**Background**

We supply shelf-carrying robots to warehouse system builders, which run them in fleets under their own software, name and service staff. They need a low, battery-driven robot that drives under a storage shelf, lifts it and takes it to a picker. We expect to build 1,000 a year.

**Goals**

- Carry 600 kg on a shelf 900 mm square, its centre of gravity up to 1.2 m above the floor and 150 mm off centre.
- Travel at 1.5 m/s laden.
- Raise the shelf's feet at least 25 mm off the floor, within 4 s.
- Keep the shelf's heading while the robot turns beneath it, and turn the shelf a quarter turn within 4 s.
- Run eight hours on a charge at 48 V.
- Be movable by hand when the battery is flat.
- Let service staff change the battery with hand tools, with the robot standing on its wheels.

**Constraints**

- The shelf's base is 330 mm above the floor. It has four centring holes on a rectangle of 542 by 301 mm.
- Width at most 850 mm, to pass between the shelf's legs. The robot turns on the spot within one 1,000 mm grid cell.
- Mass at most 190 kg.
- Indoor concrete with 5 mm dips and 5 % ramps. At least 10 mm of ground clearance, also when braking laden.
- Position codes are stuck to the floor and to the shelf's base. Nothing may drag over the floor codes, yet static charge must reach earth.
- The dock meets the tail with two 30 A contacts, 40 mm apart and 116 mm above the floor, and a 24 V pilot contact midway between them, 18 mm lower.
- ISO 3691-4, with personnel detection to performance level d.
- The maker is a sheet-metal and machine shop. It has no injection press for body-sized panels, and its assemblers don't adjust fits by hand.

The designer's answer:

**What a tall shelf does in a stop**

The payload weighs 5.9 kN. With the robot at about 170 kg, 770 kg rolls. I brake at 0.7 m/s²: from 1.5 m/s that takes 1.5²/(2 × 0.7) = 1.6 m and asks 770 × 0.7 = 540 N of the drive wheels.

The offset gives 5.9 kN × 0.15 m = 0.88 kN m, and braking adds 600 × 0.7 × 1.0 m = 0.42 kN m. So the lift must bear a tipping moment of 1.3 kN m as well as the weight. That moment shapes the design more than the weight does.

**Fitting the cell and the shelf**

A 1,000 mm cell allows a body inside a 998 mm circle. I use 960 by 768 mm, with the flanks and ends blended into that circle. Two driven wheels stand on one line through the middle, so the robot spins about the shelf's centre. A single steered drive wheel needs two motors as well and grips with one tyre only, and a pair of steered drives needs four motors.

The shelf's diagonal is 1,273 mm, so it must not spin with the robot. The carrying plate turns against the body.

The centring cones reach 317 mm, 13 mm under the shelf's base. The plate's bearing face is at 305 mm. A 60 mm stroke lifts the feet 35 mm, or 32 mm once the springs have sunk.

**Lifting and turning on one axis**

A scissor folded to 10 degrees needs a push of 6.1 kN/tan 10° = 35 kN, and a turntable on top of it would carry its motor and cables up and down. Instead, one hollow ball screw, 120 mm in diameter with 20 mm lead, rises through a driven nut. The nut runs in a crossed roller bearing on a drum, and the drum in an equal bearing on the base. Drum and nut each have a 110-tooth gear of module 2.5, driven by a 22-tooth pinion. To lift, the drum is held and the nut runs; to turn, both run together. Both motors stay on the base, so no slip ring is needed.

- Lift: payload and moving parts weigh 6.1 kN, and with an offset load the sliding guide described below adds 2 × 11 kN × 0.1 = 2.2 kN of friction. A 400 W servo through 10:1 and the 5:1 gears gives 15 kN at 20 mm/s, so the stroke takes 3 s.
- Turn: the shelf's inertia is 600 × 0.9²/6 = 81 kg m², which takes 81 N m at 1 rad/s². The 50:1 drive gives 190 N m.

Balls shouldn't take the tipping moment. A C45 guide stands on the drum inside the screw. A bronze bush in the screw's foot and a bronze collar on the guide's head are 80 mm apart at full lift, so each takes 1.3 kN m/0.08 m = 16 kN. The worst place is the bush on the guide's flats: 16 kN over 29 by 28 mm is 20 MPa. The guide's foot sees about 45 MPa. The flats also keep the screw from turning in the drum.

A fixed 35 mm mast stands in the guide's 42 mm bore. It carries the camera that reads the shelf; a second camera under it reads the floor.

**The plate under the shelf**

The plate is 12 mm aluminium 6061, 710 mm across, on a cast hub. With the load offset toward a corner, one of its four rubber patches takes up to two thirds of the weight in a stop, 4 kN. Bending at the hub's rim is 4 kN × 146 mm over a section 250 by 12 mm, or 97 MPa. Turned steel cones enter the shelf's holes, and the patches carry the beams.

**Grip on a dipped floor**

On soft springs alone each drive wheel presses with about 630 N, whatever the load. At a friction of 0.6 the pair then grips 760 N, too near the 540 N of a stop for a dusty floor. So I add stiff load springs that engage after 1 mm of sinking, and sprung casters of 346 N/mm. Laden, each drive wheel presses with 1,390 N, and the pair grips 1.67 kN. In a 5 mm dip a wheel keeps 610 N, or 366 N of grip against its 270 N share.

Each wheel has a 750 W servo on a 20:1 right-angle gearbox: 43 N m on a 100 mm radius, 860 N for the pair. The gearbox's output bearings are rated for 5 kN radial. Each drive hangs from a cast bridge on two 20 mm rods, and two dowels fix its toe. The antistatic polyurethane tread earths the robot, so nothing drags.

In a stop the leading casters take about 2.5 kN each, against 2.9 kN rated, and stand on their buffers.

Two ribs carry that load to the lift. For a load toward a corner I allow 3.2 kN on one caster, up to 185 mm from the lift's M10 threads, or 0.59 kN m. Each thread takes 10 mm of the rib's width. Together with an 80 mm strip of floor, a rib 20 mm wide would see 390 MPa there, far beyond the 225 MPa at which S235 plate of that thickness yields. So the ribs are 36 mm wide under the lift, and see 176 MPa.

**Power and stopping**

A 48 V, 36 Ah pack holds 1.73 kWh, or 216 W over eight hours. The drives take 6 A at laden speed, 290 W, and electronics and brakes about 70 W, so a new pack, fully drained, runs the robot laden for about half the shift if it otherwise stands. The dock's pilot contact closes the charging contactor, so the exposed contacts are dead off the dock and a flat pack still charges.

A safety scanner looks through a slot in the nose and guards 2.1 m ahead at full speed. Two stop buttons and four bumper edges lie in two latching channels. The wheels brake under control before their torque is removed. A key switch frees the wheel brakes, from the robot's own supply or from a pack on a rescue socket.

**Making a thousand a year**

- Frame: laser-cut 6 mm floor with ribs laser-cut from 20 mm plate and sawn bars, welded, then drilled in one jig and skimmed flat under the lift.
- Brackets, trays and bulkheads: laser-cut and mostly bent.
- Wheel hubs, bridges, drum and plate hub: sand-cast A356, machined where they mate, the drum all over. Die-casting tools aren't justified at one or two of each per robot.
- Shell, nose and tail: vacuum-formed 3 mm ABS, which needs draft and open shapes. As drawn, nose and tail share one tool.
- Gear guard and lamp lenses: small enough to injection mould.
- Gear centres: the seats of the bearing and of the motor pillars are machined in one set-up, so no mesh is set by hand.

Motors, bearings, ball screw, casters, battery, drives, scanner and cameras are bought.

**Cables, assembly and service**

The long harnesses cross the drive units' top plates, tied down in lanes, with slack at the sprung motors. The nose is wired on the bench and parts at one plug pair.

Casters and drive units go on the welded frame first, then the camera mast. The lift unit, built on a bench, comes down over it. Motors, guard, electronics and battery follow, then nose and tail, deck, shell and plate. The upper camera goes in through the plate's opening, the lower one from beneath.

For a battery change, the shell comes off first, with four screws, and lifts over the plate. The tail then has two screws and the door four; the pack slides out aft.

**Check against the brief**

- Payload: not met with the load offset toward a corner, because one leading caster then goes slightly over its rating in a stop. Casters of a higher rating must replace these, sized for that load and for room to swivel. Lift, guide, plate and ribs hold on paper against yielding, with fatigue still to be worked out; casters and welded frame are to be load-tested.
- Speed: met on the level: 3,000 rpm through 20:1 gives 1.57 m/s.
- Lift: met with the load centred, 32 mm in 3 s. An offset load lowers one side by several millimetres; whether the feet there still rise 25 mm must be worked out from springs, plate and guide play, then tested.
- Heading and quarter turn: met, 3.5 s at 30 degrees a second.
- Eight hours at 48 V: not met with laden travel throughout; to be tested on a real duty. Laden travel throughout takes 360 W and ends after 4.8 h; eight hours of it need 360 × 8/48 = 60 Ah. Does the buyer's duty ask for that? So large a pack overfills the bay, and the robot's rear half must then be laid out anew.
- Moving by hand: the brakes release with a flat battery; the push through the gearboxes is to be tested.
- Battery change: met, but the shell must come off first, and the tail has five separate plugs.
- Shelf's base and holes: met, 13 mm clear with cones 542 by 301 mm apart, if the holes pass the cones' 80 mm feet: to be asked of the buyer.
- Width: met, 768 mm.
- Grid cell: 998 mm as drawn, but 1 mm a side must still cover the bumper's tolerance and the parking error, or the body must shrink. The fleet software must keep neighbours from spinning together.
- Mass: met as drawn. The pieces add up to about 172 kg of the 190 kg, which leaves 18 kg for the changes below.
- Dips: met on paper with the load centred; with the load to one side, the lighter drive wheel's grip is to be tested. Ramps: not met. Laden, the robot may take them only at 0.5 m/s, because a downhill stop unloads the drive wheels; to be tested. That stop asks 770 × (0.7 + 0.49) = 920 N: the braking rate must be worked out from the grip left and the scanner's field from that rate, and a safety-rated monitor must hold the speed. Will the buyer accept 0.5 m/s there?
- Ground clearance: about 13 mm under the bumper in a laden stop on the level, to be tested. Not met at the foot of a 5 % ramp, which takes 10 mm of it, as the nose reaches 205 mm past the casters' tread: its underside must rise.
- Codes and static: nothing drags; resistance to earth is to be tested.
- Dock: met, with the contacts 40 mm apart at 116 mm and the pilot at 98 mm.
- ISO 3691-4: not met. The scanner is rated PL d, but its beam, 217 mm up, passes over the standard's 200 mm test body for a lying person. Scanner and slot must sit lower, which reshapes the nose and gives it a tool of its own, since the battery's plugs fill that height in the tail; the whole stop chain is to be assessed.
- Maker's limits: met for the body panels, which are vacuum-formed. That the bridges slide on their rods without hand fitting isn't shown: the tolerances of the rods' seats must be worked out.

Two more points stay open: the fuses lie under shell, plate and deck, with no hatch, and must move within reach, and the thin deck over the electronics sags under a hand and needs more posts.

The lower scanner, the stronger casters, the higher underside of the nose, the speed monitor for ramps and, if the duty asks for it, the larger battery are not yet in the model that follows; scanner height, casters, ramp braking and ramp clearance hold up its release.

design.py (build123d, millimetres) builds the pieces and their assembly, and ends with product, the parts list, where each made piece names the folder of its shop programs. Its other words: bodies: what moves as one, the first standing still; joins: how the copies of a body hold; joints: a tree, each at 0 in the pose drawn; stops: copies that meet at the end of a range; loops: pins that close a linkage; couples: gears, screws, belts and cables; followers: pushed along until they touch; rolls: how it runs on the floor; springs: their two ends; order: each copy with the way it comes from, and how far; show: about six seconds of the product at work; along: threaded on before the wire is fixed; carries: the load of its use; yearly: how many are made in a year; spec: the ratings, loads, sizes and flows of such a product; turn: leaves its place by turning; drives: what moves each axis; tools: tool points with their payload; unit: two parts of one bought reducer or screw; harnesses: wires and cables with their ends, holds and runs, cut to length. Part 1 of 5:

FILE: design.py
"""Shelf-carrying warehouse robot: two sprung drive wheels, four casters, a coaxial lift and turn unit."""
import collections
import functools
import math

from build123d import *


# Body outline: two flanks and two flat ends inside the spin circle
LENGTH, WIDTH, SPIN_R = 960, 768, 499
FLANK_R, END_R = 180, 100
COVER_Z, COVER_DRAFT, COVER_WALL, CREASE_R = 53, 2, 3, 7
ROOF_Z, ROOF_CROWN = 300, 3
BROW_X, BROW_Z, BROW_SLOPE, BROW_R = 470, 249, 24, 120
FACET_R, FACET_Z, FACET_SLOPE = 412, 290, 26
ARCH = [(296, COVER_Z), (347, 226), (410, 237), (490, 237)]  # the shell's edge over each end, seen from the side
ARCH_R = (40, 150)
BROW_SCREW_X, BROW_SCREW_Y = 422, 125
LABEL_X, LABEL_FIELD, LABEL_STEP = 416, (62, 100), 0.2  # a faint field for the label, formed in the skin of each brow

# Nose and tail
END_INSET, END_BACK_X, END_TOP_Z, END_DRAFT = 4.5, 280, 243, 2
LEDGE_Z, SLOT_X = 186, 400
CORNER_ANGLE, LAMP_SEAT, PANEL_SEAT = 30, 434, 467
RECESS_Y, RECESS_Z, RECESS_H = -196, 139, 72
STOP_AT, BUTTONS_AT, BUTTON_Z = 8, (-53, -88), 141  # along the recess's floor
STOP_HOLE, BUTTON_HOLE, SONAR_HOLE, SONAR_Z = 22.5, 16.5, 18.5, 132
LAMP_AT, LAMP_Z = 38, 210
# Each lens is an eye: tall and round at its inner end, its upper edge sweeps down beside the arch, and its lower one up, to a tip toward the flank.
Lens = collections.namedtuple("Lens", "foot head reach")  # its inner end below and above, along the lamp's seat; its face's radius about the body's middle
LENSES = {"Front": Lens(-15, -22, 485), "Rear": Lens(-72, -82, 489)}
LENS_TIP, LENS_KNEE, LENS_LOW, LENS_HIGH, LENS_SAG, LENS_RISE = 110, 58, -17, 26, 4, 10
LENS_TIP_R, LENS_SWEEP_R, LENS_CORNER_R, LENS_CROWN_R, LENS_EDGE_R = 7, 130, 14, 55, 5
LENS_WALL, LENS_DRAFT, LENS_BACK = 2, 1.5, 22
LEGEND, LEGEND_Z = (22, 11, 1), 122
SCANNER_X, SCANNER_W, SCANNER_H, SCANNER_R, SCANNER_ROOM = 422, 80, 95, 14, 2
PORT_W, PORT_H, PORT_Z = 100, 56, 112  # charging port
RIM_Z, RIM_H, RIM_DEEP, RIM_GAP, SKIRT_L = 23, 27, 18, 16, 456

# Plate
HEIGHT, PLATE_D, PLATE_T, FACING_T, OPENING_D = 305, 710, 12, 3, 220
PLATE_Z = HEIGHT - FACING_T - PLATE_T
PLATE_ANGLE = 135
BOSS_R, BOSS_ANGLES, BOSS_D, BOSS_H = 310, (29, 151, 209, 331), 80, 12
HUB_BOLT_R, RIM_HOLE_R, RIM_HOLE_ANGLES = 148, 300, (57, 123, 237, 303)
# Four wear patches lie flush in the rubber facing, where the shelf's beams bear; the steel cones beside them enter holes in its base and centre it.
PATCH_ANGLES, PATCH_R, PATCH_W, PATCH_T, PATCH_SEAM = (46, 134, 226, 314), 255, 80, FACING_T, 1
BOSS_FOOT_D, BOSS_PIN_D, BOSS_PIN_L = 60, 20, 2.5
DISH_T, DISH_DEEP, DISH_SCREW_R, DISH_EYE = 1.5, 20, 103, 64

# Chassis
FLOOR_Z, FLOOR_T, RIB, RIB_Y, OUTRIGGER_W, RAIL_T = 25, 6, 20, 125, 30, 3
RIB_W, RIB_WIDE_X = 36, 205  # the ribs are wider under the lift, where its M10 threads weaken them
FLOOR_TOP = FLOOR_Z + FLOOR_T
RIB_TOP = FLOOR_TOP + RIB
RAIL_X = LENGTH / 2 - RIM_DEEP
RIB_END = RAIL_X - RAIL_T - 2
OUTRIGGER_Y = (RIB_Y + RIB_W / 2, WIDTH / 2 - RIM_DEEP - 2)
CASTER_X, CASTER_Y, CASTER_H, CASTER_D, CASTER_TRAIL, CASTER_BOLT = 300, 212, 102, 75, 25, 38
CASTER_TRAVEL, CASTER_TREAD, FORK_W, SLIDER, CASTER_SPRING_D, CASTER_SPRING_L = 4, 17, 32, (28, 26, 20), 25, 37.5
CASTER_BUFFER_D, CASTER_BUFFER_T, CASTER_GIVE = 11, 6, 1
SEAT_SPAN, SEAT_W, SEAT_T, SEAT_WINDOW, SEAT_WINDOW_Z = 150, 100, 5, (62, 34), 29
CROSS_W, CROSS_T, SKIM, SKIM_X, SKIM_Y = 40, 12, 1, 166, 202  # the lift's bed is skimmed flat after welding
BLOCK_REACH, BLOCK_BACK, BLOCK, PAD_Y, PAD_L = 27, 9, 25, 80, 24
FLANK_PIN_Y = WIDTH / 2 - COVER_WALL - BLOCK_REACH
END_PIN_X = LENGTH / 2 - END_INSET - COVER_WALL - BLOCK_REACH
SKIRT_T, SKIRT_SCREW_X, EDGE_LEAD_Y, FLOOR_EYE = 2, 200, 35, (140, 88)
DOWEL_D, DOWEL_HOLE = 8, 8.4
Hatch = collections.namedtuple("Hatch", "length width screws_y spots")  # the floor's windows under both trays and both gearboxes, each shut by a cover
HATCHES = {"Belly cover": Hatch(150, 190, (70, -70), [(295, 0), (-295, 0)]), "Gearbox cover": Hatch(176, 58, (0,), [(-22, 180), (-22, -180)])}
HATCH_T, HATCH_LAP = 1.5, 8

# Drive units
WHEEL_D, WHEEL_W, WHEEL_RIM_D, TRACK, TRAVEL = 200, 50, 184, 620, 10
TREAD_EDGE, TREAD_CROWN = 2, 0.4
AXLE_Z, WHEEL_Y = WHEEL_D / 2, TRACK / 2
WHEEL_BOLT_R, WHEEL_PILOT, WHEEL_BOSS_L, WHEEL_WEB = 26, 30, 33, 12
WHEEL_HOLE_R, WHEEL_HOLE_D = 58, 25
GEARBOX, GEARBOX_PILOT, GEARBOX_BOLT_R, MOTOR_TILT = 90, 80, 50, 15  # 90 frame gearbox face
HANGER_Y, HANGER_T, HANGER_W = 260, 20, 112
WHEEL_MOTOR_L, WHEEL_MOTOR_IN = 280, 63
ROD_X, ROD_D, ROD_SINK, ROD_SOCKET, SPIGOT_D, SPIGOT_L, ROD_WASHER = 145, 20, 5, 20.04, 14, 9, 4
LINEAR_D, LINEAR_L, LINEAR_PILOT, LINEAR_BOLT_R = 32, 80, 8, 21.5  # flanged plain bearing in the outline of an LMFP20L
BRIDGE_FOOT, BRIDGE_UNDER, BRIDGE_TOP, BRIDGE_W, BRIDGE_END = 157, 211, 236, 54, 178
# All six wheels are sprung and share the payload: 254 N/mm at each drive wheel against 346 N/mm at each caster.
# 600 kg sinks the chassis 3 mm of the casters' 4 mm; their buffers then keep a tall, unevenly loaded shelf from leaning in a stop.
# A drive wheel presses with 630 N empty, 1390 N laden, and 610 N laden in a dip of 5 mm.
SPRING_SEAT, SPRING_POCKET, SPRING_D, SPRING_WIRE, SPRING_COILS, SPRING_FREE = 175, 38, 34, 4, 8, 97
LOAD_X, LOAD_SEAT, LOAD_POCKET, LOAD_D, LOAD_WIRE, LOAD_COILS, LOAD_L, LOAD_FREE = 106, 201, 31, 29, 5, 4, 46, 47
PLUNGER_D, PLUNGER_BORE, PLUNGER_FLANGE, SHOULDER_D, SHOULDER_L, SHOULDER_THREAD = 18, 8.2, 3, 8, 30, 11  # ISO 7379 shoulder screw
TOP_PLATE_Z, TOP_PLATE_T, POST_X, POST_Y, POST_D = 251, 10, 95, 225, 25
TOP_PLATE_TOP = TOP_PLATE_Z + TOP_PLATE_T
HANGER_BOLTS_X, HANGER_PIN_X, HANGER_PIN_D, HANGER_PIN_L, HANGER_PIN_PLAY = (-42, -14, 14, 42), 28, 6, 20, 0.02
LANES = [(68, 238), (114, 260), (128, 282)]  # where the harnesses are tied down
DECK_X, DECK_POST, DECK_T, DECK_EYE, DECK_D, DECK_LIP, DECK_BEND_R, DRAIN_Y, DRAIN_D = 100, 16, 2, 330, 732, 9, 4, 346, 12
LEG_X, LEG_W, LEG_T, LEG_FLANGE, LEG_BOLT, LEG_BOLT_Y = 262, 40, 4, 27, 19, 11  # its legs on the front caster seats
DECK_REAR = (-265, RIB_Y)  # its posts on the power shelf
DECK_Z = TOP_PLATE_TOP + DECK_POST

# Lift and turn unit
STROKE, OVERRUN, LEAD, FIT, PILOT = 60, 2, 20, 0.06, 3
BASE_Z, BASE_T, BASE_EYE, BASE_BOLTS_X, DOWEL_X = RIB_TOP - SKIM, 15, 172, (-115, 88, 135), -60
BASE_TOP = BASE_Z + BASE_T
RING_BORE, RING_D, RING_H, RING_IN_R, RING_OUT_R, RING_BOLTS, SINK = 130, 205, 25.4, 72.5, 95, 8, 6.5
LOWER_RING_Z, RING_SEAT = BASE_TOP - PILOT, RING_D + 0.1
DRUM_Z, DRUM_D, DRUM_H, DRUM_SHOULDER, DRUM_BORE, DRUM_STEP = LOWER_RING_Z + RING_H, 214, 66, 25, 126, 37
DRUM_SUMP, DRUM_FLOOR, DRUM_STOCK = 20, 15, 3  # its floor hangs inside the lower bearing
UPPER_RING_Z = DRUM_Z + DRUM_H
NUT_Z, NUT_H, NUT_SHOULDER = UPPER_RING_Z + RING_H, 60, 42
GEAR_BOLT_ANGLE, RING_BOLT_ANGLE, FLAG_Z = 11.25, 33.75, 135
MODULE, GEAR_TEETH, PINION_TEETH, BACKLASH = 2.5, 110, 22, 0.1
GEAR_T, GEAR_BORE, PINION_T, PINION_HUB, GEAR_HOLE_R, GEAR_HOLE_D = 15, 160, 18, 36, 116, 20
CENTRES = MODULE * (GEAR_TEETH + PINION_TEETH) / 2
# The screw slides on the guide in two bronze bearings, 80 mm apart when it is raised, which take the shelf's tipping moment off the balls.
GUIDE_Z, GUIDE_D, GUIDE_FLATS, GUIDE_BORE, GUIDE_NECK = DRUM_Z - DRUM_SUMP + DRUM_FLOOR, 72, 64, 42, 62
GUIDE_H, GUIDE_FOOT_D, GUIDE_FOOT_T, GUIDE_BOLT_R, GUIDE_SINK = 174, 108, 14, 44.5, 8.5
BUSH_D, BUSH_T, BUSH_NECK, BUSH_RELIEF = 114, 10, 18, 4
COLLAR_H, COLLAR_T, COLLAR_BOLT_R, COLLAR_SINK = 28, 10, 26.5, 5.5
GREASE_R, GREASE_WAY, GREASE_Z, GREASE_GROOVE, NIPPLE_L = 34.5, 3, 12, (3.15, 1), 5  # the groove's width and depth
COLLAR_Z, GREASE_DEEP = GUIDE_Z + GUIDE_H + COLLAR_T - COLLAR_H, COLLAR_H - GREASE_Z + 2
SCREW_D, SCREW_BORE, SCREW_LAND, SCREW_BOLT_R, SCREW_BOLTS = 120, 80, 73, 48, 12
SCREW_Z = GUIDE_Z + GUIDE_FOOT_T + OVERRUN + BUSH_T
HUB_H, HUB_D, HUB_FLANGE, HUB_FLOOR, HUB_EYE = 40, 320, 12, 20, 81
HUB_Z = PLATE_Z - HUB_H
REDUCER, PINION_SEAT, SERVO_L, SERVO_IN, MOTOR_ANGLE = 60, 13, 180, 58, 45
Reducer = collections.namedtuple("Reducer", "flange pilot bolt_r shaft hub_l key key_top screw")  # 60 and 70 frame faces, DIN 6885 keys
REDUCERS = {"Lift": Reducer(60, 50, 35, 14, PINION_T, 5, 9.3, 5), "Turn": Reducer(70, 60, 37.5, 20, 28, 6, 12.8, 6)}
MOTOR_XY = CENTRES * math.cos(math.radians(MOTOR_ANGLE))
LIFT_FLANGE_Z, TURN_FLANGE_Z, BRACKET_T, BRACKET_W = 205, 127, 8, 82
PILLAR_D, PILLAR_SPIGOT, PILLAR_OUT, PILLAR_SIDE = 32, 16, 57, 24
SENSOR_X, SENSOR_Y, SENSOR_L, SENSOR_WALL_X, SENSOR_SHELF_Z, SENSOR_FOOT_X = 154, 14, 65, 170, 253, 187
CAMERA_SPAN, CAMERA_W, CAMERA_FOOT, STAND_TOP, LIGHT_D, LIGHT_T, LENS_Z = 92, 56, 62, 63, 84, 10, 80
LIGHT_EAR = 4
Clinch = collections.namedtuple("Clinch", "hole d height")  # self-clinching nuts
CLINCH = {4: Clinch(5.4, 7.9, 2), 5: Clinch(6.4, 8.7, 2)}
MAST_D, MAST_WALL, MAST_TOP, CAP_T, CAP_EYE, CAP_SCREW_R, CAMERA_EAR = 35, 1.5, 225, 5, 16, 12.5, 7
GUARD_H, GUARD_T, GUARD_SHOULDER, GUARD_ROOM, GUARD_DRAFT, GUARD_EYE, GUARD_WASHER = 181, 2, 12, 5, 1, 128, 1.6
GUARD_NOTCH, GUARD_NOTCH_H, GUARD_NOTCH_BEVEL, GUARD_NOTCH_LEAN, GUARD_FOOT_W, GUARD_SENSOR_HOLE = 66.5, 155, 6, 3, 20, 16

# Electrics
SHEET_T, ANGLE_T, TRAY_SHEET, PAD_T = 4, 3, 2, 8
TRAY_POST, FRONT_TOP = 16, RIB_TOP + SHEET_T
TRAY_TOP = RIB_TOP + TRAY_POST + TRAY_SHEET
BULKHEAD_W, BULKHEAD_NOTCH, BULKHEAD_FOOT_X, PORT_BOLT_Y, PORT_BOLT_Z = 274, (130, 30), 378, 38, 16
SPEAKER_Y, SPEAKER_Z, SPEAKER_BOLT, SPEAKER_FLANGE, SOUND_HOLE, SOUND_R = 85, 218, 27, 5, 6, 12
SCANNER_Z, SCANNER_BOLTS_X, SCANNER_BOLT_Y = 150, (-8, 22), 28
BATTERY_X, BATTERY_L, BATTERY_W, BATTERY_H, BATTERY_ROOM = -271.5, 240, 236, 126, 1.5
SOCKET_Z, SOCKET_H, BATTERY_SOCKETS = 165, 3, {"signal": (-104, 16, 10), "power": (-70, 40, 20), "charge": (72, 26, 14)}  # y, width, height
DOOR_H, DOOR_T, DOOR_BOLT_Y, DOOR_BOLT_Z = 70, 5, 128, 24
SHELF_X, SHELF_L, SHELF_T = -265, 230, 5
BAY_L, BAY_H, BAY_WEB, BAY_FOOT_X, BAY_EAR_X, BAY_EAR_W = 220, 130, 13, 70, 100, 24  # the battery bay's walls, from the shelf's middle and the rib's
TRAY_POSTS_X = (SHELF_X + BAY_FOOT_X, SHELF_X - BAY_FOOT_X)
SHELF_Z = TRAY_TOP + BAY_H
SHELF_TOP = SHELF_Z + SHELF_T
CONTACTOR_AT, FUSE_AT, CONVERTER_AT, RESISTOR_AT, CHARGE_CONTACTOR_Y = (-300, 72), (-310, -60), (-351, 52), (-351, -55), 98
CONTACTOR_H, FUSE_H, CONVERTER, BRAKE_RESISTOR = 44, 16, (52, 96, 25), (27, 66, 26)
TERMINAL_X, TERMINALS_Y, TERMINAL_H, TERMINAL_PITCH = -32, {"BUS": 20, "BAT": -14, "GND": -36}, 10, 4.435
PCB_T, POWER_BOARD, POWER_BOARD_X, POWER_POST = 1.6, (84, 190), -194, 8
CONTROL_BOARD, CONTROL_X, CONTROL_POST = (116, 156), 302, 60
LAMP_BOARD, LAMP_NUT = (120, 26), 2.4
LAMP_BOARD_Z = -COVER_WALL - LAMP_NUT - PCB_T
COMPUTER = (96, 110, 44)
DRIVE_X, DRIVE_Y, DRIVE_H, DRIVE_BOLT = 257, 306, 90, 70
CHARGE_POST, CHARGE_BLOCK, CONTACT_Y, CONTACT_Z, PILOT_Z, CONTACT_TAIL = 40, (92, 48, 20), 20, 4, -14, 4
Contact = collections.namedtuple("Contact", "d head pin screw groove width clip clip_t")  # grooves for DIN 6799 clips
CONTACTS = {"Charge contact": Contact(24, 6, 14, 6, 12, 1.5, 23, 1.3), "Pilot contact": Contact(12, 2.5, 8, 4, 6, 0.8, 12, 0.7)}


# ---------------------------------------------------------------- covers
def tan(degrees):
    return math.tan(math.radians(degrees))


def cos(degrees):
    return math.cos(math.radians(degrees))


def sin(degrees):
    return math.sin(math.radians(degrees))


def polar(radius, degrees):
    return (radius * cos(degrees), radius * sin(degrees))


def ring_of(radius, count, start=0):
    return [polar(radius, start + k * 360 / count) for k in range(count)]


def corners(x, y):
    return [(x, y), (-x, y), (-x, -y), (x, -y)]


def plan(inset=0):
    """The body's outline from above, so far inside the shell's lower edge."""
    with BuildSketch(mode=Mode.PRIVATE) as outline:
        Circle(SPIN_R - inset)
        Rectangle(LENGTH - 2 * inset, WIDTH - 2 * inset, mode=Mode.INTERSECT)
        fillet([v for v in outline.vertices() if abs(v.Y) > WIDTH / 2 - inset - 0.01], FLANK_R - inset)
        fillet([v for v in outline.vertices() if abs(v.X) > LENGTH / 2 - inset - 0.01], END_R - inset)
    return outline.sketch


def creases(solid):
    """The edges at which two faces meet at an angle."""
    found = []
    faces = [(f, f.edges()) for f in solid.faces()]
    for edge in solid.edges():
        normals = [f.normal_at(edge @ 0.5) for f, edges in faces if any(edge.is_same(e) for e in edges)]
        if len(normals) == 2 and normals[0].get_angle(normals[1]) > 1:
            found.append((edge, *normals))
    return found


def walls(inset):
    """The drafted side walls as a solid, from the floor to above the roof."""
    with BuildPart(mode=Mode.PRIVATE) as block:
        extrude(plan(inset), amount=HEIGHT + 10)
        draft([f for f in block.faces() if abs(f.normal_at().Z) < 0.5], Plane.XY.offset(COVER_Z), COVER_DRAFT)
    return block.part


def brow_z(x, inset=0):
    return BROW_Z + (BROW_X - x) * tan(BROW_SLOPE) - inset / cos(BROW_SLOPE)


LABEL_PLACES = [Rot(0, 0, a) * Pos(LABEL_X, 0, brow_z(LABEL_X)) * Rot(0, BROW_SLOPE, 0) for a in (0, 180)]


@functools.cache
def shell_body(inset):
    """Side walls under an arched roof, with one cone cutting the four corner facets, and a label field on each brow."""
    far = SPIN_R + 20
    knee = BROW_X - (ROOF_Z - ROOF_CROWN - BROW_Z) / tan(BROW_SLOPE)
    facet_z = FACET_Z - inset / cos(FACET_SLOPE)
    with BuildPart(mode=Mode.PRIVATE) as body:
        with BuildSketch(Plane.XZ) as roof:
            with BuildLine():
                ThreePointArc((-knee, brow_z(knee, inset)), (0, ROOF_Z - inset), (knee, brow_z(knee, inset)))
                Polyline((knee, brow_z(knee, inset)), (far, brow_z(far, inset)), (far, 10), (-far, 10), (-far, brow_z(far, inset)), (-knee, brow_z(knee, inset)))
            make_face()
            fillet(roof.vertices().group_by(Axis.Y)[-1], BROW_R - inset)
        extrude(amount=far + 5, both=True)
        with BuildSketch(Plane.XZ):
            Polygon((0, 0), (far - 5, 0), (far - 5, facet_z - (far - 5 - FACET_R) * tan(FACET_SLOPE)), (FACET_R - 60, facet_z + 60 * tan(FACET_SLOPE)), (0, facet_z + 60 * tan(FACET_SLOPE)), align=None)
        revolve(axis=Axis.Z, mode=Mode.INTERSECT)
        add(walls(inset), mode=Mode.INTERSECT)
        fillet([e for e, a, b in creases(body.part) if e.center().Z > LEDGE_Z], CREASE_R - inset)
        if not inset:
            with BuildSketch(*[Plane(place).offset(-1) for place in LABEL_PLACES]):
                RectangleRounded(*LABEL_FIELD, 6)
            extrude(amount=1 + LABEL_STEP, taper=45)
    return body.part


def arch():
    """What is trimmed off the shell over the nose, seen from the side."""
    with BuildSketch(mode=Mode.PRIVATE) as cut:
        foot = (ARCH[0][0] - COVER_Z * (ARCH[1][0] - ARCH[0][0]) / (ARCH[1][1] - COVER_Z), 0)
        Polygon(foot, (ARCH[-1][0], 0), *ARCH[:0:-1], align=None)
        for corner, radius in zip(ARCH[1:3], ARCH_R):
            fillet(cut.vertices().sort_by_distance((*corner, 0))[0], radius)
    return cut.sketch


BROW_SCREWS = [Rot(0, 0, a) * Pos(BROW_SCREW_X, s * BROW_SCREW_Y, brow_z(BROW_SCREW_X)) * Rot(0, BROW_SLOPE, 0) for a in (0, 180) for s in (1, -1)]
SHELL_OPENING = PLATE_D + 6


def make_shell():
    with BuildPart() as shell:
        add(shell_body(0))
        add(shell_body(COVER_WALL), mode=Mode.SUBTRACT)
        split(bisect_by=Plane.XY.offset(COVER_Z))
        for side in (Plane.XZ, Plane.XZ.rotated((0, 0, 180))):
            extrude(side * arch(), amount=WIDTH, both=True, mode=Mode.SUBTRACT)
        with Locations((0, 0, ROOF_Z)):
            Cylinder(SHELL_OPENING / 2, 60, mode=Mode.SUBTRACT)
        with Locations(*BROW_SCREWS):
            Cylinder(4.5 / 2, 20, mode=Mode.SUBTRACT)
    return shell.part


def on_corner(side, seat, along, z):
    """A place on a corner plane of the nose: z out of the plane, y up."""
    return Rot(0, 0, side * CORNER_ANGLE) * Pos(seat, along, z) * Plane.YZ.location


STOP_PLACE = on_corner(-1, PANEL_SEAT, STOP_AT, RECESS_Z)
BUTTON_PLACES = [on_corner(-1, PANEL_SEAT, t, BUTTON_Z) for t in BUTTONS_AT]
LEGEND_PLACES = [on_corner(-1, PANEL_SEAT, t, LEGEND_Z) for t in BUTTONS_AT]
LAMP_PLACES = [on_corner(s, LAMP_SEAT, s * LAMP_AT, LAMP_Z) * Rot(0, 0, 90 - 90 * s) for s in (1, -1)]
LENS_PLACES = [on_corner(s, LAMP_SEAT, 0, LAMP_Z) for s in (1, -1)]
LENS_NAMES = [f"{corner} lamp lens" for corner in ("Front left", "Front right", "Rear right", "Rear left")]
SONAR_PLACE = Pos(LENGTH / 2 - END_INSET - (SONAR_Z - COVER_Z) * tan(COVER_DRAFT), 0, SONAR_Z) * Rot(0, 90 - COVER_DRAFT, 0)
SLOT_SCREWS = [Pos(SLOT_X, s * BROW_SCREW_Y, LAMP_Z) * Rot(0, 90, 0) for s in (1, -1)]
LAMP_SCREW_X, LAMP_LEAD_X, LEDS_X, LED_HOLE = 48, -20, (-30, -10, 10, 30), 16
LAMP_OPENINGS = [(LAMP_SCREW_X, 3.4), (-LAMP_SCREW_X, 3.4), *[(x, LED_HOLE) for x in LEDS_X]]


@functools.cache
def end_body(inset):
    """Nose or tail as a solid: the wall, the ledge and back of the slot, and a recess at each corner, for the buttons and the number."""
    back, front = END_BACK_X - 20, LENGTH / 2 + 20
    ledge = lambda x: LEDGE_Z - inset + (LENGTH / 2 - x) * tan(END_DRAFT)
    corner_y = lambda x, seat: (seat - inset - x * cos(CORNER_ANGLE)) / sin(CORNER_ANGLE)
    with BuildPart(mode=Mode.PRIVATE) as recess:
        with BuildSketch(Plane.YZ.offset(back)):
            with Locations((RECESS_Y - 200, RECESS_Z)):
                RectangleRounded(380 + 2 * inset, RECESS_H - 16 + 2 * inset, 5 + inset)
        extrude(amount=front - back, taper=-END_DRAFT)
        split(bisect_by=Plane(on_corner(-1, PANEL_SEAT - inset, 0, 0)))
        fillet(recess.faces().sort_by(Axis((0, 0, 0), Plane(STOP_PLACE).z_dir))[0].edges(), 3 + inset)
    with BuildPart(mode=Mode.PRIVATE) as upper:
        with BuildSketch(Plane.XY.offset(LEDGE_Z - 10)) as outline:
            wing = WIDTH / 2 - 44 - inset
            half = [(SLOT_X - inset, corner_y(SLOT_X - inset, LAMP_SEAT)), ((LAMP_SEAT - inset - (wing - 12) * sin(CORNER_ANGLE)) / cos(CORNER_ANGLE), wing - 12), (back, wing + 12)]
            Polygon(*half, *[(x, -y) for x, y in half[::-1]], align=None)
            fillet([v for v in outline.vertices() if v.X > back + 1], CREASE_R - inset)
        extrude(amount=END_TOP_Z - LEDGE_Z + 25)
    with BuildPart(mode=Mode.PRIVATE) as body:
        with BuildSketch(Plane.XZ):
            Polygon((back, COVER_Z - 15), (front, COVER_Z - 15), (front, ledge(front)), (back, ledge(back)), align=None)
        extrude(amount=WIDTH, both=True)
        add(walls(END_INSET + inset), mode=Mode.INTERSECT)
        fillet([e for e, a, b in creases(body.part) if max(a.Z, b.Z) > 0.9 and e.center().X > back + 1], CREASE_R - inset)
        add(upper.part)
        add([recess.part, recess.part.mirror(Plane.XZ)], mode=Mode.SUBTRACT)
        fillet(body.edges(Select.NEW), 6 - inset)
    return body.part


def end_cover():
    """What nose and tail share."""
    with BuildPart(mode=Mode.PRIVATE) as cover:
        add(end_body(0))
        add(end_body(COVER_WALL), mode=Mode.SUBTRACT)
        with Locations((END_BACK_X, 0, COVER_Z)):
            Box(LENGTH, WIDTH, END_TOP_Z - COVER_Z, align=(Align.MIN, Align.CENTER, Align.MIN), mode=Mode.INTERSECT)
    return cover.part


END_HOLES = [(STOP_PLACE, STOP_HOLE), *[(p, BUTTON_HOLE) for p in BUTTON_PLACES], *[(p, 4.5) for p in SLOT_SCREWS], *[(p * Pos(x, 0, 0), d) for p in LAMP_PLACES for x, d in LAMP_OPENINGS]]
SOUND_HOLES = [(Pos(SLOT_X, SPEAKER_Y + y, SPEAKER_Z + z) * Rot(0, 90, 0), SOUND_HOLE) for y, z in [(0, 0), *ring_of(SOUND_R, 6)]]
NOSE_HOLES = [*END_HOLES, *SOUND_HOLES, (SONAR_PLACE, SONAR_HOLE)]


def scanner_notch():
    """Open to the rear, so that the nose draws off forward."""
    with BuildSketch(mode=Mode.PRIVATE) as notch:
        with Locations((SCANNER_X, 0)):
            RectangleRounded(SCANNER_W + 2 * SCANNER_ROOM, SCANNER_W + 2 * SCANNER_ROOM, SCANNER_R + SCANNER_ROOM)
    return notch.sketch


def make_nose():
    with BuildPart() as nose:
        add(end_cover())
        for place, d in NOSE_HOLES:
            with Locations(place):
                Cylinder(d / 2, 8, mode=Mode.SUBTRACT)
        with BuildSketch(Plane.XY.offset(LEDGE_Z - 8)):
            add(scanner_notch())
        extrude(amount=70, mode=Mode.SUBTRACT)
    return nose.part


def make_tail():
    with BuildPart() as tail:
        add(end_cover())
        for place, d in END_HOLES:
            with Locations(place):
                Cylinder(d / 2, 8, mode=Mode.SUBTRACT)
        with BuildSketch(Plane.YZ.offset(LENGTH / 2)):
            with Locations((0, PORT_Z)):
                RectangleRounded(PORT_W, PORT_H, 8)
        extrude(amount=-20, mode=Mode.SUBTRACT)
    return tail.part


def make_legend_plate():
    with BuildPart() as plate:
        with BuildSketch():
            RectangleRounded(*LEGEND[:2], 1.5)
        extrude(amount=LEGEND[2])
    return plate.part


def eye_outline(size):
    with BuildSketch(mode=Mode.PRIVATE) as eye:
        radii = {(size.foot, LENS_LOW): LENS_CORNER_R, (LENS_KNEE, LENS_LOW): 2 * LENS_SWEEP_R, (LENS_TIP, LENS_LOW + LENS_RISE): LENS_TIP_R,
                 (LENS_KNEE, LENS_HIGH - LENS_SAG): LENS_SWEEP_R, (size.head, LENS_HIGH): LENS_CORNER_R}
        Polygon(*radii, align=None)
        for corner, radius in radii.items():
            fillet(eye.vertices().sort_by_distance((*corner, 0))[0], radius)
    return eye.sketch


@functools.cache
def lens_body(size, inset):
    """A drafted eye under a crowned face that curves round the body's corner."""
    middle = Axis((0, 0, -LAMP_SEAT), (0, 1, 0))
    with BuildPart(mode=Mode.PRIVATE) as body:
        with BuildSketch(Plane.XY.offset(-LENS_BACK)):
            add(eye_outline(size))
            offset(amount=LENS_BACK * tan(LENS_DRAFT) - inset)
        extrude(amount=LENS_BACK + size.reach - LAMP_SEAT + 2)
        draft([f for f in body.faces() if abs(f.normal_at().Z) < 0.5], Plane.XY.offset(-LENS_BACK), LENS_DRAFT)
        with BuildSketch(Plane.XY.offset(-LAMP_SEAT)):
            with Locations((size.reach - LENS_CROWN_R, (LENS_LOW + LENS_HIGH) / 2)):
                Rectangle(2 * LENS_CROWN_R, 2 * (LENS_CROWN_R - inset), align=(Align.MAX, Align.CENTER))
                with Locations(Rot(0, 0, 180)):
                    Circle(LENS_CROWN_R - inset)
        revolve(axis=middle, mode=Mode.INTERSECT)
        fillet(body.faces().filter_by(GeomType.TORUS)[0].edges(), LENS_EDGE_R - inset)
    return body.part


def lens_seat():
    """What lies behind a lens: the lamp's seat, and the back of the slot, round which the long rear lens reaches."""
    bend, far = (LAMP_SEAT * cos(CORNER_ANGLE) - SLOT_X) / sin(CORNER_ANGLE), 200
    with BuildPart(mode=Mode.PRIVATE) as seat:
        with BuildSketch(Plane.XZ) as section:
            Polygon((far, 0), (bend, 0), (bend - far, -far * tan(CORNER_ANGLE)), (far, -far * tan(CORNER_ANGLE)), align=None)
            fillet(section.vertices().sort_by_distance((bend, 0, 0))[0], CREASE_R)
        extrude(amount=far, both=True)
    return seat.part


def lamp_lens(size, mirrored):
    with BuildPart() as lens:
        add(lens_body(size, 0))
        add(lens_body(size, LENS_WALL), mode=Mode.SUBTRACT)
        add(lens_seat(), mode=Mode.SUBTRACT)
        if mirrored:
            mirror(about=Plane.YZ, mode=Mode.REPLACE)
    return lens.part


def make_front_left_lamp_lens():
    return lamp_lens(LENSES["Front"], False)


def make_front_right_lamp_lens():
    return lamp_lens(LENSES["Front"], True)


def make_rear_right_lamp_lens():
    return lamp_lens(LENSES["Rear"], False)


def make_rear_left_lamp_lens():
    return lamp_lens(LENSES["Rear"], True)


# ---------------------------------------------------------------- features that many pieces share
PITCH = {3: 0.5, 4: 0.7, 5: 0.8, 6: 1, 8: 1.25, 10: 1.5}
CLEAR = {3: 3.4, 4: 4.5, 5: 5.5, 6: 6.6, 8: 9, 10: 11}
ON, UNDER = (Align.CENTER, Align.CENTER, Align.MIN), (Align.CENTER, Align.CENTER, Align.MAX)
FLIP, ENDS = Rot(180, 0, 0), [Rot(0, 0, 0), Rot(0, 0, 180)]


def above(points, z):
    """Places on a face that looks up; a place's z points out of the metal."""
    return [Pos(x, y, z) for x, y in points]


def below(points, z):
    return [Pos(x, y, z) * FLIP for x, y in points]


def within(frames, places):
    return [frame * place for frame in frames for place in places]


def taps(places, d, depth, blind=True, pitch=None):
    return [(place, d, depth, blind, pitch or PITCH[d]) for place in places]


def bore(places, d, depth):
    with Locations(*places):
        Cylinder(d / 2, depth, align=UNDER, mode=Mode.SUBTRACT)


def countersink(places, d):
    with Locations(*places):
        Cone(0, d / 2, d / 2, align=UNDER, mode=Mode.SUBTRACT)


def tap(holes):
    """Threads at their major diameter; a blind one is drilled three pitches deeper."""
    for place, d, depth, blind, pitch in holes:
        bore([place], d, depth)
        if blind:
            bore([place], round(d - pitch + 0.01, 1), depth + 3 * pitch)


def turned(*profile):
    """A solid of revolution about Z from corners (radius, z) or (radius, z, chamfer)."""
    with BuildPart(mode=Mode.PRIVATE) as body:
        with BuildSketch(Plane.XZ) as section:
            Polygon(*[p[:2] for p in profile], align=None)
            for r, z, size in (p for p in profile if len(p) > 2):
                chamfer(section.vertices().sort_by_distance((r, z, 0))[0], size)
        revolve(axis=Axis.Z)
    return body.part


def folded(path, thickness, width):
    """Sheet bent along a middle line in XZ, with an inside radius of one and a half thicknesses."""
    with BuildPart(mode=Mode.PRIVATE) as sheet:
        with BuildSketch(Plane.XZ):
            with BuildLine():
                FilletPolyline(*path, radius=2 * thickness)
            trace(line_width=thickness)
        extrude(amount=width / 2, both=True)
    return sheet.part


def board_holes(size):
    """Six supports, so that a board bears the push of its plugs."""
    return [(s * (size[0] / 2 - 5), row * (size[1] / 2 - 5)) for s in (1, -1) for row in (1, 0, -1)]


TAPS = {}

# ---------------------------------------------------------------- chassis
ROD_SPOTS, CASTER_SPOTS = corners(ROD_X, WHEEL_Y), corners(CASTER_X, CASTER_Y)
POST_SPOTS = [(POST_X, POST_Y), (POST_X, -POST_Y)]
FLANK_SPOTS, END_SPOTS = corners(ROD_X, FLANK_PIN_Y), corners(END_PIN_X, PAD_Y)
SKIRT_SPOTS = corners(SKIRT_SCREW_X, FLANK_PIN_Y)
DRIVE_SPOTS = [(x + s * DRIVE_BOLT, y) for x, y in corners(DRIVE_X, DRIVE_Y) for s in (1, -1)]
STAND_SPOTS = [(0, CAMERA_FOOT), (0, -CAMERA_FOOT)]
HATCH_PLACES = {name: below(hatch.spots, FLOOR_Z) for name, hatch in HATCHES.items()}
HATCH_HOLES = {name: [(s * (hatch.length / 2 + HATCH_LAP), y) for s in (1, -1) for y in hatch.screws_y] for name, hatch in HATCHES.items()}
HATCH_SPOTS = [(x + u, y + v) for name, hatch in HATCHES.items() for x, y in hatch.spots for u, v in HATCH_HOLES[name]]
TAPS["Floor"] = taps(above(SKIRT_SPOTS, FLOOR_T), 5, FLOOR_T, False) + taps(above(DRIVE_SPOTS + STAND_SPOTS + HATCH_SPOTS, FLOOR_T), 4, FLOOR_T, False)
FLOOR_SINKS, TOOLING_SPOTS = below(ROD_SPOTS + POST_SPOTS, 0), corners(185, 200)


def make_floor():
    with BuildPart() as floor:
        with BuildSketch():
            add(plan(RIM_DEEP))
            RectangleRounded(*FLOOR_EYE, 12, mode=Mode.SUBTRACT)
            with Locations(*CASTER_SPOTS):
                Circle(SEAT_SPAN / 2 - 2, mode=Mode.SUBTRACT)
            with Locations((0, WHEEL_Y + 26), (0, -WHEEL_Y - 26)):
                RectangleRounded(WHEEL_D, 120, 12, mode=Mode.SUBTRACT)
            for hatch in HATCHES.values():
                with Locations(*hatch.spots):
                    RectangleRounded(hatch.length, hatch.width, 25, mode=Mode.SUBTRACT)
            with Locations(*RUN_OUT_SPOTS):
                Circle(RUN_OUT_D / 2, mode=Mode.SUBTRACT)
        extrude(amount=FLOOR_T)
        bore(FLOOR_SINKS, CLEAR[8], FLOOR_T)
        countersink(FLOOR_SINKS, 2.24 * 8)
        bore(above(TOOLING_SPOTS, FLOOR_T), CLEAR[6], FLOOR_T)
        tap(TAPS["Floor"])
    return floor.part


def hatch_cover(name):
    """Keeps the floor's dust from the electrics and the gears."""
    hatch = HATCHES[name]
    with BuildPart() as cover:
        with BuildSketch():
            RectangleRounded(hatch.length + 4 * HATCH_LAP, hatch.width + 2 * HATCH_LAP, 12)
        extrude(amount=HATCH_T)
        bore(above(HATCH_HOLES[name], HATCH_T), CLEAR[4], HATCH_T)
    return cover.part


def make_belly_cover():
    return hatch_cover("Belly cover")


def make_gearbox_cover():
    return hatch_cover("Gearbox cover")


TRAY_BOLTS_X = (CONTROL_X - 45, CONTROL_X + 45)
RIB_BOLTS_X = (*TRAY_POSTS_X, *TRAY_BOLTS_X, BULKHEAD_FOOT_X, -BULKHEAD_FOOT_X)
RUN_OUT_D, RUN_OUT_SPOTS = 13, [(x, s * RIB_Y) for x in (*BASE_BOLTS_X, *RIB_BOLTS_X, DOWEL_X) for s in (1, -1)]  # holes in the floor, for the ribs' taps and reamer
TAPS["Rib"] = taps(above([(x, 0) for x in BASE_BOLTS_X], RIB - SKIM), 10, RIB - SKIM, False) + taps(above([(x, 0) for x in RIB_BOLTS_X], RIB), 6, RIB, False)


def make_rib():
    half = [(RIB_END, RIB / 2), (RIB_WIDE_X + (RIB_W - RIB) / 2, RIB / 2), (RIB_WIDE_X, RIB_W / 2)]
    half += [(-x, y) for x, y in half[::-1]]
    with BuildPart() as rib:
        with BuildSketch():
            Polygon(*half, *[(x, -y) for x, y in half[::-1]], align=None)
        extrude(amount=RIB)
        with Locations((0, 0, RIB)):
            Box(2 * SKIM_X, RIB_W, SKIM, align=UNDER, mode=Mode.SUBTRACT)
        tap(TAPS["Rib"])
        bore(above([(DOWEL_X, 0)], RIB), DOWEL_D, RIB)
    return rib.part


def make_outrigger():
    """Runs outward along X from the rib; the guide rod stands in its socket at the origin."""
    with BuildPart() as bar:
        with Locations((sum(OUTRIGGER_Y) / 2 - WHEEL_Y, 0)):
            Box(OUTRIGGER_Y[1] - OUTRIGGER_Y[0], OUTRIGGER_W, RIB, align=ON)
        with Locations((-WHEEL_Y, 0, RIB)):
            Box(2 * SKIM_Y, OUTRIGGER_W, SKIM, align=UNDER, mode=Mode.SUBTRACT)
        bore([Pos(0, 0, RIB)], ROD_SOCKET, ROD_SINK)
        bore([Pos(0, 0, RIB)], CLEAR[8], RIB)
        bore([Pos(FLANK_PIN_Y - WHEEL_Y, 0, RIB)], DOWEL_D, RIB)
    return bar.part


def make_cross_bar():
    """Carries the outriggers' moment from rib to rib."""
    with BuildPart() as bar:
        Box(CROSS_W, 2 * RIB_Y - RIB_W, CROSS_T, align=ON)
    return bar.part


def make_cover_pad():
    with BuildPart() as pad:
        Box(PAD_L, OUTRIGGER_W, RIB, align=ON)
        bore([Pos(0, 0, RIB)], DOWEL_D, RIB)
    return pad.part


SEAT_H = CASTER_H - FLOOR_TOP + SEAT_T
SEAT_PATH = [(s * (SEAT_SPAN + SEAT_T) / 2, z) for s, z in ((-1, 0), (-1, SEAT_H - SEAT_T / 2), (1, SEAT_H - SEAT_T / 2), (1, 0))]
SEAT_HOLES = above(corners(CASTER_BOLT, CASTER_BOLT), SEAT_H)
LEG_FEET = [(LEG_BOLT, LEG_BOLT_Y), (LEG_BOLT, -LEG_BOLT_Y)]
TAPS["Caster seat"] = taps(above([(LEG_X - CASTER_X + x, y) for x, y in LEG_FEET], SEAT_H), 5, SEAT_T, False)


def make_caster_seat():
    with BuildPart() as seat:
        add(folded(SEAT_PATH, SEAT_T, SEAT_W))
        with BuildSketch(Plane.YZ):
            with Locations((0, SEAT_WINDOW_Z)):
                RectangleRounded(*SEAT_WINDOW, 12)
        extrude(amount=SEAT_SPAN, both=True, mode=Mode.SUBTRACT)
        bore(SEAT_HOLES, CLEAR[8], SEAT_T)
        tap(TAPS["Caster seat"])
    return seat.part


RAIL_START, RAIL_HOLE = SKIRT_L / 2 + 2, 13
RAIL_HOLES = [Pos(RAIL_X, s * EDGE_LEAD_Y, RIB / 2) * Rot(0, 90, 0) for s in (1, -1)]


def make_rim_rail():
    with BuildPart() as rail:
        with BuildSketch():
            add(plan(RIM_DEEP))
            add(plan(RIM_DEEP + RAIL_T), mode=Mode.SUBTRACT)
        extrude(amount=RIB)
        split(bisect_by=Plane.YZ.offset(RAIL_START))
        bore(RAIL_HOLES, RAIL_HOLE, RAIL_T)
    return rail.part


def make_bumper_edge():
    with BuildPart() as edge:
        extrude(plan(), amount=RIM_H / 2, both=True)
        fillet([e for e in edge.edges() if abs(e.center().Z) > 1], 5)
        extrude(plan(RIM_DEEP), amount=RIM_H, both=True, mode=Mode.SUBTRACT)
        split(bisect_by=Plane.YZ.offset(RAIL_START))
        split(bisect_by=Plane.ZX.offset(RIM_GAP / 2))
    return edge.part


SKIRT_OUT = WIDTH / 2 - FLANK_PIN_Y - SKIRT_T / 2
SKIRT_PATH = [(-11, -SKIRT_T / 2), (SKIRT_OUT, -SKIRT_T / 2), (SKIRT_OUT, COVER_Z - FLOOR_Z - 1)]


def make_side_skirt():
    with BuildPart() as skirt:
        add(folded(SKIRT_PATH, SKIRT_T, SKIRT_L))
        bore(above([(0, SKIRT_SCREW_X), (0, -SKIRT_SCREW_X)], 0), CLEAR[5], SKIRT_T)
    return skirt.part


def make_cover_block():
    """Bonded inside a cover in a jig, and drops over a pin of the chassis; its face leans with the cover's draft."""
    face = lambda z: BLOCK_REACH - (RIB_TOP + z - COVER_Z) * tan(COVER_DRAFT)
    with BuildPart() as block:
        with BuildSketch(Plane.XZ):
            Polygon((-BLOCK_BACK, 0), (face(0), 0), (face(BLOCK), BLOCK), (-BLOCK_BACK, BLOCK), align=None)
        extrude(amount=BLOCK / 2, both=True)
        bore([Pos(0, 0, BLOCK)], DOWEL_HOLE, BLOCK)
        countersink([FLIP], DOWEL_D + 2)
    return block.part


def make_caster_plate():
    with BuildPart() as plate:
        with BuildSketch():
            RectangleRounded(95, 95, 8)
        extrude(amount=-5)
        add(turned((0, -5), (36, -5), (36, -10), (7, -10), (7, -14), (11, -14), (11, -17), (0, -17)))
        bore(above(corners(CASTER_BOLT, CASTER_BOLT), 0), CLEAR[8], 5)
    return plate.part


CASTER_CENTRE = Pos(-CASTER_TRAIL, 0, CASTER_D / 2 - CASTER_H)
CASTER_AXLE, CASTER_SPRING_SEAT = CASTER_CENTRE * Rot(90, 0, 0), CASTER_CENTRE * Pos(0, 0, SLIDER[2] / 2)
CASTER_BUFFER_SEAT = CASTER_SPRING_SEAT * Pos(0, 0, CASTER_TRAVEL + CASTER_BUFFER_T)


def make_caster_fork():
    """The axle's block slides in its leg against a die spring; a peg inside the spring carries the buffer."""
    back, foot, stroke = -CASTER_TRAIL - 19, CASTER_D / 2 - CASTER_H - 14, CASTER_TRAVEL + CASTER_GIVE
    with BuildPart() as fork:
        with BuildSketch(Plane.XZ):
            Polygon((26, -19), (26, -11), (back, -11), (back, foot), (-CASTER_TRAIL + 19, foot), align=None)
        extrude(amount=FORK_W / 2, both=True)
        add(turned((0, -10.05), (35, -10.05), (35, -14.5, 1), (0, -14.5)))
        add(turned((0, -10), (7.05, -10), (7.05, -13.95), (11.05, -13.95), (11.05, -17.05), (0, -17.05)), mode=Mode.SUBTRACT)
        with Locations(CASTER_CENTRE * Pos(0, 0, stroke / 2)):
            Box(SLIDER[0] + 0.1, SLIDER[1] + 0.1, SLIDER[2] + stroke, mode=Mode.SUBTRACT)
            Box(13, FORK_W, 13 + stroke, mode=Mode.SUBTRACT)
        with Locations(CASTER_SPRING_SEAT):
            Cylinder(CASTER_SPRING_D / 2 + 0.4, CASTER_SPRING_L, align=ON, mode=Mode.SUBTRACT)
        with Locations(CASTER_BUFFER_SEAT):
            Cylinder(CASTER_BUFFER_D / 2 + 0.5, CASTER_SPRING_L - CASTER_TRAVEL - CASTER_BUFFER_T, align=ON)
    return fork.part


def make_caster_buffer():
    with BuildPart() as buffer:
        Cylinder(CASTER_BUFFER_D / 2, CASTER_BUFFER_T, align=UNDER)
    return buffer.part


def make_caster_slider():
    with BuildPart() as slider:
        Box(*SLIDER)
        Cylinder(6.05, SLIDER[1], rotation=(90, 0, 0), mode=Mode.SUBTRACT)
        Cylinder(8.05, 6.1, rotation=(90, 0, 0), mode=Mode.SUBTRACT)
    return slider.part


def make_caster_spring():
    return sleeve(CASTER_SPRING_D, CASTER_SPRING_D / 2, CASTER_SPRING_L)


def make_caster_wheel():
    r, inner = CASTER_D / 2, FORK_W / 2 + 1
    outer = inner + CASTER_TREAD
    half = [(8, 3), (6, 3), (6, inner), (r, inner, 2), (r, outer, 2), (27, outer), (26, outer - 2), (0, outer - 2)]
    return turned(*[(x, -z, *edge) for x, z, *edge in half[::-1]], *half)


# ---------------------------------------------------------------- drive units
SIDES = [Pos(0, WHEEL_Y, 0), Rot(0, 0, 180) * Pos(0, WHEEL_Y, 0)]
OUTWARD = Rot(-90, 0, 0)
WHEEL_PLACES = [side * Pos(0, 0, AXLE_Z) * OUTWARD for side in SIDES]
HANGER_PLACES = [side * Pos(0, HANGER_Y - WHEEL_Y, AXLE_Z) * OUTWARD * Rot(0, 0, 180) for side in SIDES]
GEARBOX_PLACES = [HANGER_PLACES[0] * Rot(0, 0, MOTOR_TILT), HANGER_PLACES[1] * Rot(0, 0, 180 - MOTOR_TILT)]
OUTPUT_L = WHEEL_Y - WHEEL_W / 2 - HANGER_Y
HANGER_H = BRIDGE_UNDER - AXLE_Z
HANGER_SPOTS = [(x, HANGER_Y + HANGER_T / 2 - WHEEL_Y) for x in HANGER_BOLTS_X]
# Two dowels set each wheel's toe: the bridge's are reamed in one setting with its bearing seats.
HANGER_PIN_SPOTS = [(s * HANGER_PIN_X, HANGER_SPOTS[0][1]) for s in (1, -1)]
HANGER_PIN_SEATS = [Pos(x, HANGER_H, HANGER_T / 2) * OUTWARD for x, y in HANGER_PIN_SPOTS]
GEARBOX_SPOTS = ring_of(GEARBOX_BOLT_R, 4, 45 + MOTOR_TILT) + ring_of(GEARBOX_BOLT_R, 4, 45 - MOTOR_TILT)  # one set for each side
LINEAR_SPOTS = [(s * ROD_X + x, y) for s in (1, -1) for x, y in ring_of(LINEAR_BOLT_R, 4, 45)]
TAPS["Wheel gear motor"] = taps(above(ring_of(GEARBOX_BOLT_R, 4, 45), 0), 8, 18, False)
TAPS["Wheel output"] = taps(above(ring_of(WHEEL_BOLT_R, 6), OUTPUT_L), 8, 15, False)
TAPS["Hanger"] = taps([Pos(x, HANGER_H, HANGER_T / 2) * OUTWARD for x in HANGER_BOLTS_X], 8, 21)
TAPS["Bridge"] = taps(below(LINEAR_SPOTS, 0), 5, 10) + taps(above([(LOAD_X, 0), (-LOAD_X, 0)], LOAD_SEAT - BRIDGE_FOOT), 6, SHOULDER_THREAD + 2)
ROD_L, POST_L = TOP_PLATE_Z - RIB_TOP + ROD_SINK, TOP_PLATE_Z - FLOOR_TOP
TAPS["Guide rod"] = taps([Pos(0, 0, ROD_L + SPIGOT_L)], 8, 29) + taps([FLIP], 8, 18)
TAPS["Post"] = taps([Pos(0, 0, POST_L + SPIGOT_L)], 8, 29) + taps([FLIP], 8, 18)
TAPS["Top plate"] = taps(above([(DECK_X, 0), (-DECK_X, 0)], TOP_PLATE_T), 5, TOP_PLATE_T, False)


def make_wheel_gear_motor():
    """Right-angle gearbox with its servo motor along X and its output along Z."""
    with BuildPart() as unit:
        Box(GEARBOX, GEARBOX, 110, align=UNDER)
        chamfer(unit.edges().filter_by(Axis.Z), 6)
        Cylinder((GEARBOX_PILOT - FIT) / 2, 8, align=ON)
        for start, end, size, edge in ((40, 100, 76, 14), (100, 112, 84, 6), (112, 240, 80, 10), (240, WHEEL_MOTOR_L, 76, 14)):
            with BuildSketch(Plane.YZ.offset(start)) as section:
                with Locations((0, -WHEEL_MOTOR_IN)):
                    Rectangle(size, size)
                chamfer(section.vertices(), edge)
            extrude(amount=end - start)
        add(turned((0, 8), (25.05, 8), (25.05, -9.95), (30.05, -9.95), (30.05, -30.05), (0, -30.05)), mode=Mode.SUBTRACT)
        tap(TAPS["Wheel gear motor"])
    return unit.part


def make_wheel_output():
    pilot = (WHEEL_PILOT - FIT) / 2
    with BuildPart() as output:
        add(turned((0, -30), (30, -30), (30, -10), (25, -10), (25, 9), (35, 9), (35, OUTPUT_L), (pilot, OUTPUT_L), (pilot, OUTPUT_L + 6, 1), (0, OUTPUT_L + 6)))
        tap(TAPS["Wheel output"])
    return output.part

def make_wheel_hub():
    side, web, rim, boss = WHEEL_W / 2, WHEEL_WEB / 2, WHEEL_RIM_D / 2, WHEEL_BOSS_L - WHEEL_W / 2
    with BuildPart() as hub:
        add(wheel_casting())
        add(turned((WHEEL_PILOT / 2, -side, 0.5), (rim, -side), (rim, side), (60, side), (60, boss), (WHEEL_PILOT / 2, boss)), mode=Mode.INTERSECT)
        bore(above(ring_of(WHEEL_BOLT_R, 6), boss), CLEAR[8], WHEEL_BOSS_L)
        bore(above(ring_of(WHEEL_HOLE_R, 6, 30), web), WHEEL_HOLE_D, WHEEL_WEB)
    return hub.part


def wheel_casting():
    """The hub as cast, with 2 mm of stock on the faces that are turned."""
    side, web, rim, boss = WHEEL_W / 2 + 2, WHEEL_WEB / 2, WHEEL_RIM_D / 2 + 2, WHEEL_BOSS_L - WHEEL_W / 2 + 2
    return turned((0, -side), (36, -side), (38, -web, 3), (rim - 12, -web, 3), (rim - 10, -side), (rim, -side), (rim + 1, 0), (rim, side), (rim - 10, side), (rim - 12, web, 3), (40, web), (36, boss), (0, boss))


def make_tread():
    """Antistatic polyurethane of 92 Shore A: it earths the robot, and nothing drags over the floor codes. Its crown is the mould's draft."""
    rim, top, side = WHEEL_RIM_D / 2, WHEEL_D / 2, WHEEL_W / 2
    return turned((rim, -side), (top - TREAD_CROWN, -side, TREAD_EDGE), (top, 0), (top - TREAD_CROWN, side, TREAD_EDGE), (rim, side))


def make_hanger():
    with BuildPart() as hanger:
        with Locations((0, (HANGER_H - HANGER_W / 2) / 2)):
            Box(HANGER_W, HANGER_H + HANGER_W / 2, HANGER_T, align=ON)
        bore([Pos(0, 0, HANGER_T)], GEARBOX_PILOT, HANGER_T)
        bore(above(GEARBOX_SPOTS, HANGER_T), CLEAR[8], HANGER_T)
        bore(above(GEARBOX_SPOTS, HANGER_T), 14, 9)
        bore(HANGER_PIN_SEATS, HANGER_PIN_D, HANGER_PIN_L / 2)
        bore(HANGER_PIN_SEATS, HANGER_PIN_D - 0.2, HANGER_PIN_L / 2 + 1)
        tap(TAPS["Hanger"])
    return hanger.part


def bridge_casting():
    """The bridge as cast, parted on the wheel's middle plane; its feet are at z = 0."""
    under, top = BRIDGE_UNDER - BRIDGE_FOOT, BRIDGE_TOP - BRIDGE_FOOT
    half = [(84, top), (BRIDGE_END, 15), (BRIDGE_END, -2.5), (112, -2.5), (102, 24), (70, under - 2.5)]
    with BuildPart(mode=Mode.PRIVATE) as casting:
        with BuildSketch(Plane.XZ) as side:
            Polygon(*half, *[(-x, z) for x, z in half[::-1]], align=None)
            fillet([v for v in side.vertices() if v.Y > 20], 12)
        extrude(amount=BRIDGE_W / 2, both=True, taper=1.5)
        with BuildSketch(Plane.XZ):
            with Locations((0, (under + top - 2.5) / 2)):
                RectangleRounded(HANGER_W + 8, top - under + 2.5, 4)
        extrude(amount=WHEEL_Y - HANGER_Y + 2, taper=1.5)
    return casting.part


def make_bridge():
    under, top, rods = BRIDGE_UNDER - BRIDGE_FOOT, BRIDGE_TOP - BRIDGE_FOOT, [(ROD_X, 0), (-ROD_X, 0)]
    with BuildPart() as bridge:
        add(bridge_casting())
        split(bisect_by=Plane.XY)
        with Locations((0, 0, under)):
            Box(HANGER_W + 12, 3 * BRIDGE_W, 10, align=UNDER, mode=Mode.SUBTRACT)
        bore(above(rods, top), SPRING_POCKET, BRIDGE_TOP - SPRING_SEAT)
        bore(above([(LOAD_X, 0), (-LOAD_X, 0)], top), LOAD_POCKET, BRIDGE_TOP - LOAD_SEAT)
        bore(above(rods, top), ROD_D + 2, top)
        bore(below(rods, 0), LINEAR_D, LINEAR_PILOT + 1)
        bore(above(HANGER_SPOTS, top), CLEAR[8], top - under)
        bore(above(HANGER_SPOTS, top), 14, 9)
        bore(above(HANGER_PIN_SPOTS, top), HANGER_PIN_D + HANGER_PIN_PLAY, top - under)
        tap(TAPS["Bridge"])
    return bridge.part


def make_linear_bearing():
    r, bottom = (LINEAR_D - 0.02) / 2, LINEAR_PILOT - LINEAR_L
    with BuildPart() as bearing:
        add(turned((ROD_D / 2 + 0.02, bottom), (r, bottom, 1), (r, -8), (27, -8), (27, 0), (r, 0), (r, LINEAR_PILOT, 1), (ROD_D / 2 + 0.02, LINEAR_PILOT)))
        bore(above(ring_of(LINEAR_BOLT_R, 4, 45), 0), CLEAR[5], 8)
    return bearing.part


def pillar(d, length, holes):
    """Its spigot places the top plate; the long screw in it takes hold before the springs touch, and draws the plate down."""
    spigot = (SPIGOT_D - FIT) / 2
    with BuildPart() as bar:
        add(turned((0, 0), (d / 2, 0, 1), (d / 2, length, 0.5), (spigot, length), (spigot, length + SPIGOT_L, 1), (0, length + SPIGOT_L)))
        tap(holes)
    return bar.part


def make_guide_rod():
    return pillar(ROD_D, ROD_L, TAPS["Guide rod"])


def make_post():
    return pillar(POST_D, POST_L, TAPS["Post"])


def sleeve(outer, inner, length):
    with BuildPart() as tube:
        Cylinder(outer / 2, length, align=ON)
        Cylinder(inner / 2, length, align=ON, mode=Mode.SUBTRACT)
    return tube.part


def make_spring():
    return sleeve(SPRING_D, SPRING_D - 2 * SPRING_WIRE, TOP_PLATE_Z - SPRING_SEAT)


def make_load_spring():
    return sleeve(LOAD_D, LOAD_D - 2 * LOAD_WIRE, LOAD_L)


def make_plunger():
    """Keeps a load spring preloaded on the bridge; the top plate comes down on it as the payload sinks the chassis."""
    r, foot = PLUNGER_D / 2, TRAVEL - LOAD_L
    with BuildPart() as plunger:
        add(turned((0, foot), (r, foot, 1), (r, 0), (LOAD_D / 2, 0), (LOAD_D / 2, PLUNGER_FLANGE, 0.5), (0, PLUNGER_FLANGE)))
        bore(above([(0, 0)], PLUNGER_FLANGE), PLUNGER_BORE, PLUNGER_FLANGE - foot)
        bore(above([(0, 0)], PLUNGER_FLANGE), 14, PLUNGER_FLANGE + LOAD_L - SHOULDER_L)
    return plunger.part


def make_shoulder_screw():
    r, top = (SHOULDER_D - 0.03) / 2, SHOULDER_L + 5.5
    with BuildPart() as screw:
        add(turned((0, -SHOULDER_THREAD), (3, -SHOULDER_THREAD, 0.6), (3, 0), (r, 0), (r, SHOULDER_L), (6.5, SHOULDER_L), (6.5, top, 0.5), (0, top)))
        with BuildSketch(Plane.XY.offset(top)):
            RegularPolygon(2, 6, major_radius=False)
        extrude(amount=-3.3, mode=Mode.SUBTRACT)
    return screw.part


def make_rebound_buffer():
    return sleeve(30, ROD_D + 0.5, BRIDGE_FOOT + LINEAR_PILOT - LINEAR_L - TRAVEL - RIB_TOP)


def make_bump_stop():
    with BuildPart() as foot:
        Cylinder(10, TOP_PLATE_Z - BRIDGE_TOP - TRAVEL, align=UNDER)
    return foot.part


TOP_PLATE_SEATS = above([(ROD_X, 0), (-ROD_X, 0), (POST_X, POST_Y - WHEEL_Y)], TOP_PLATE_T)
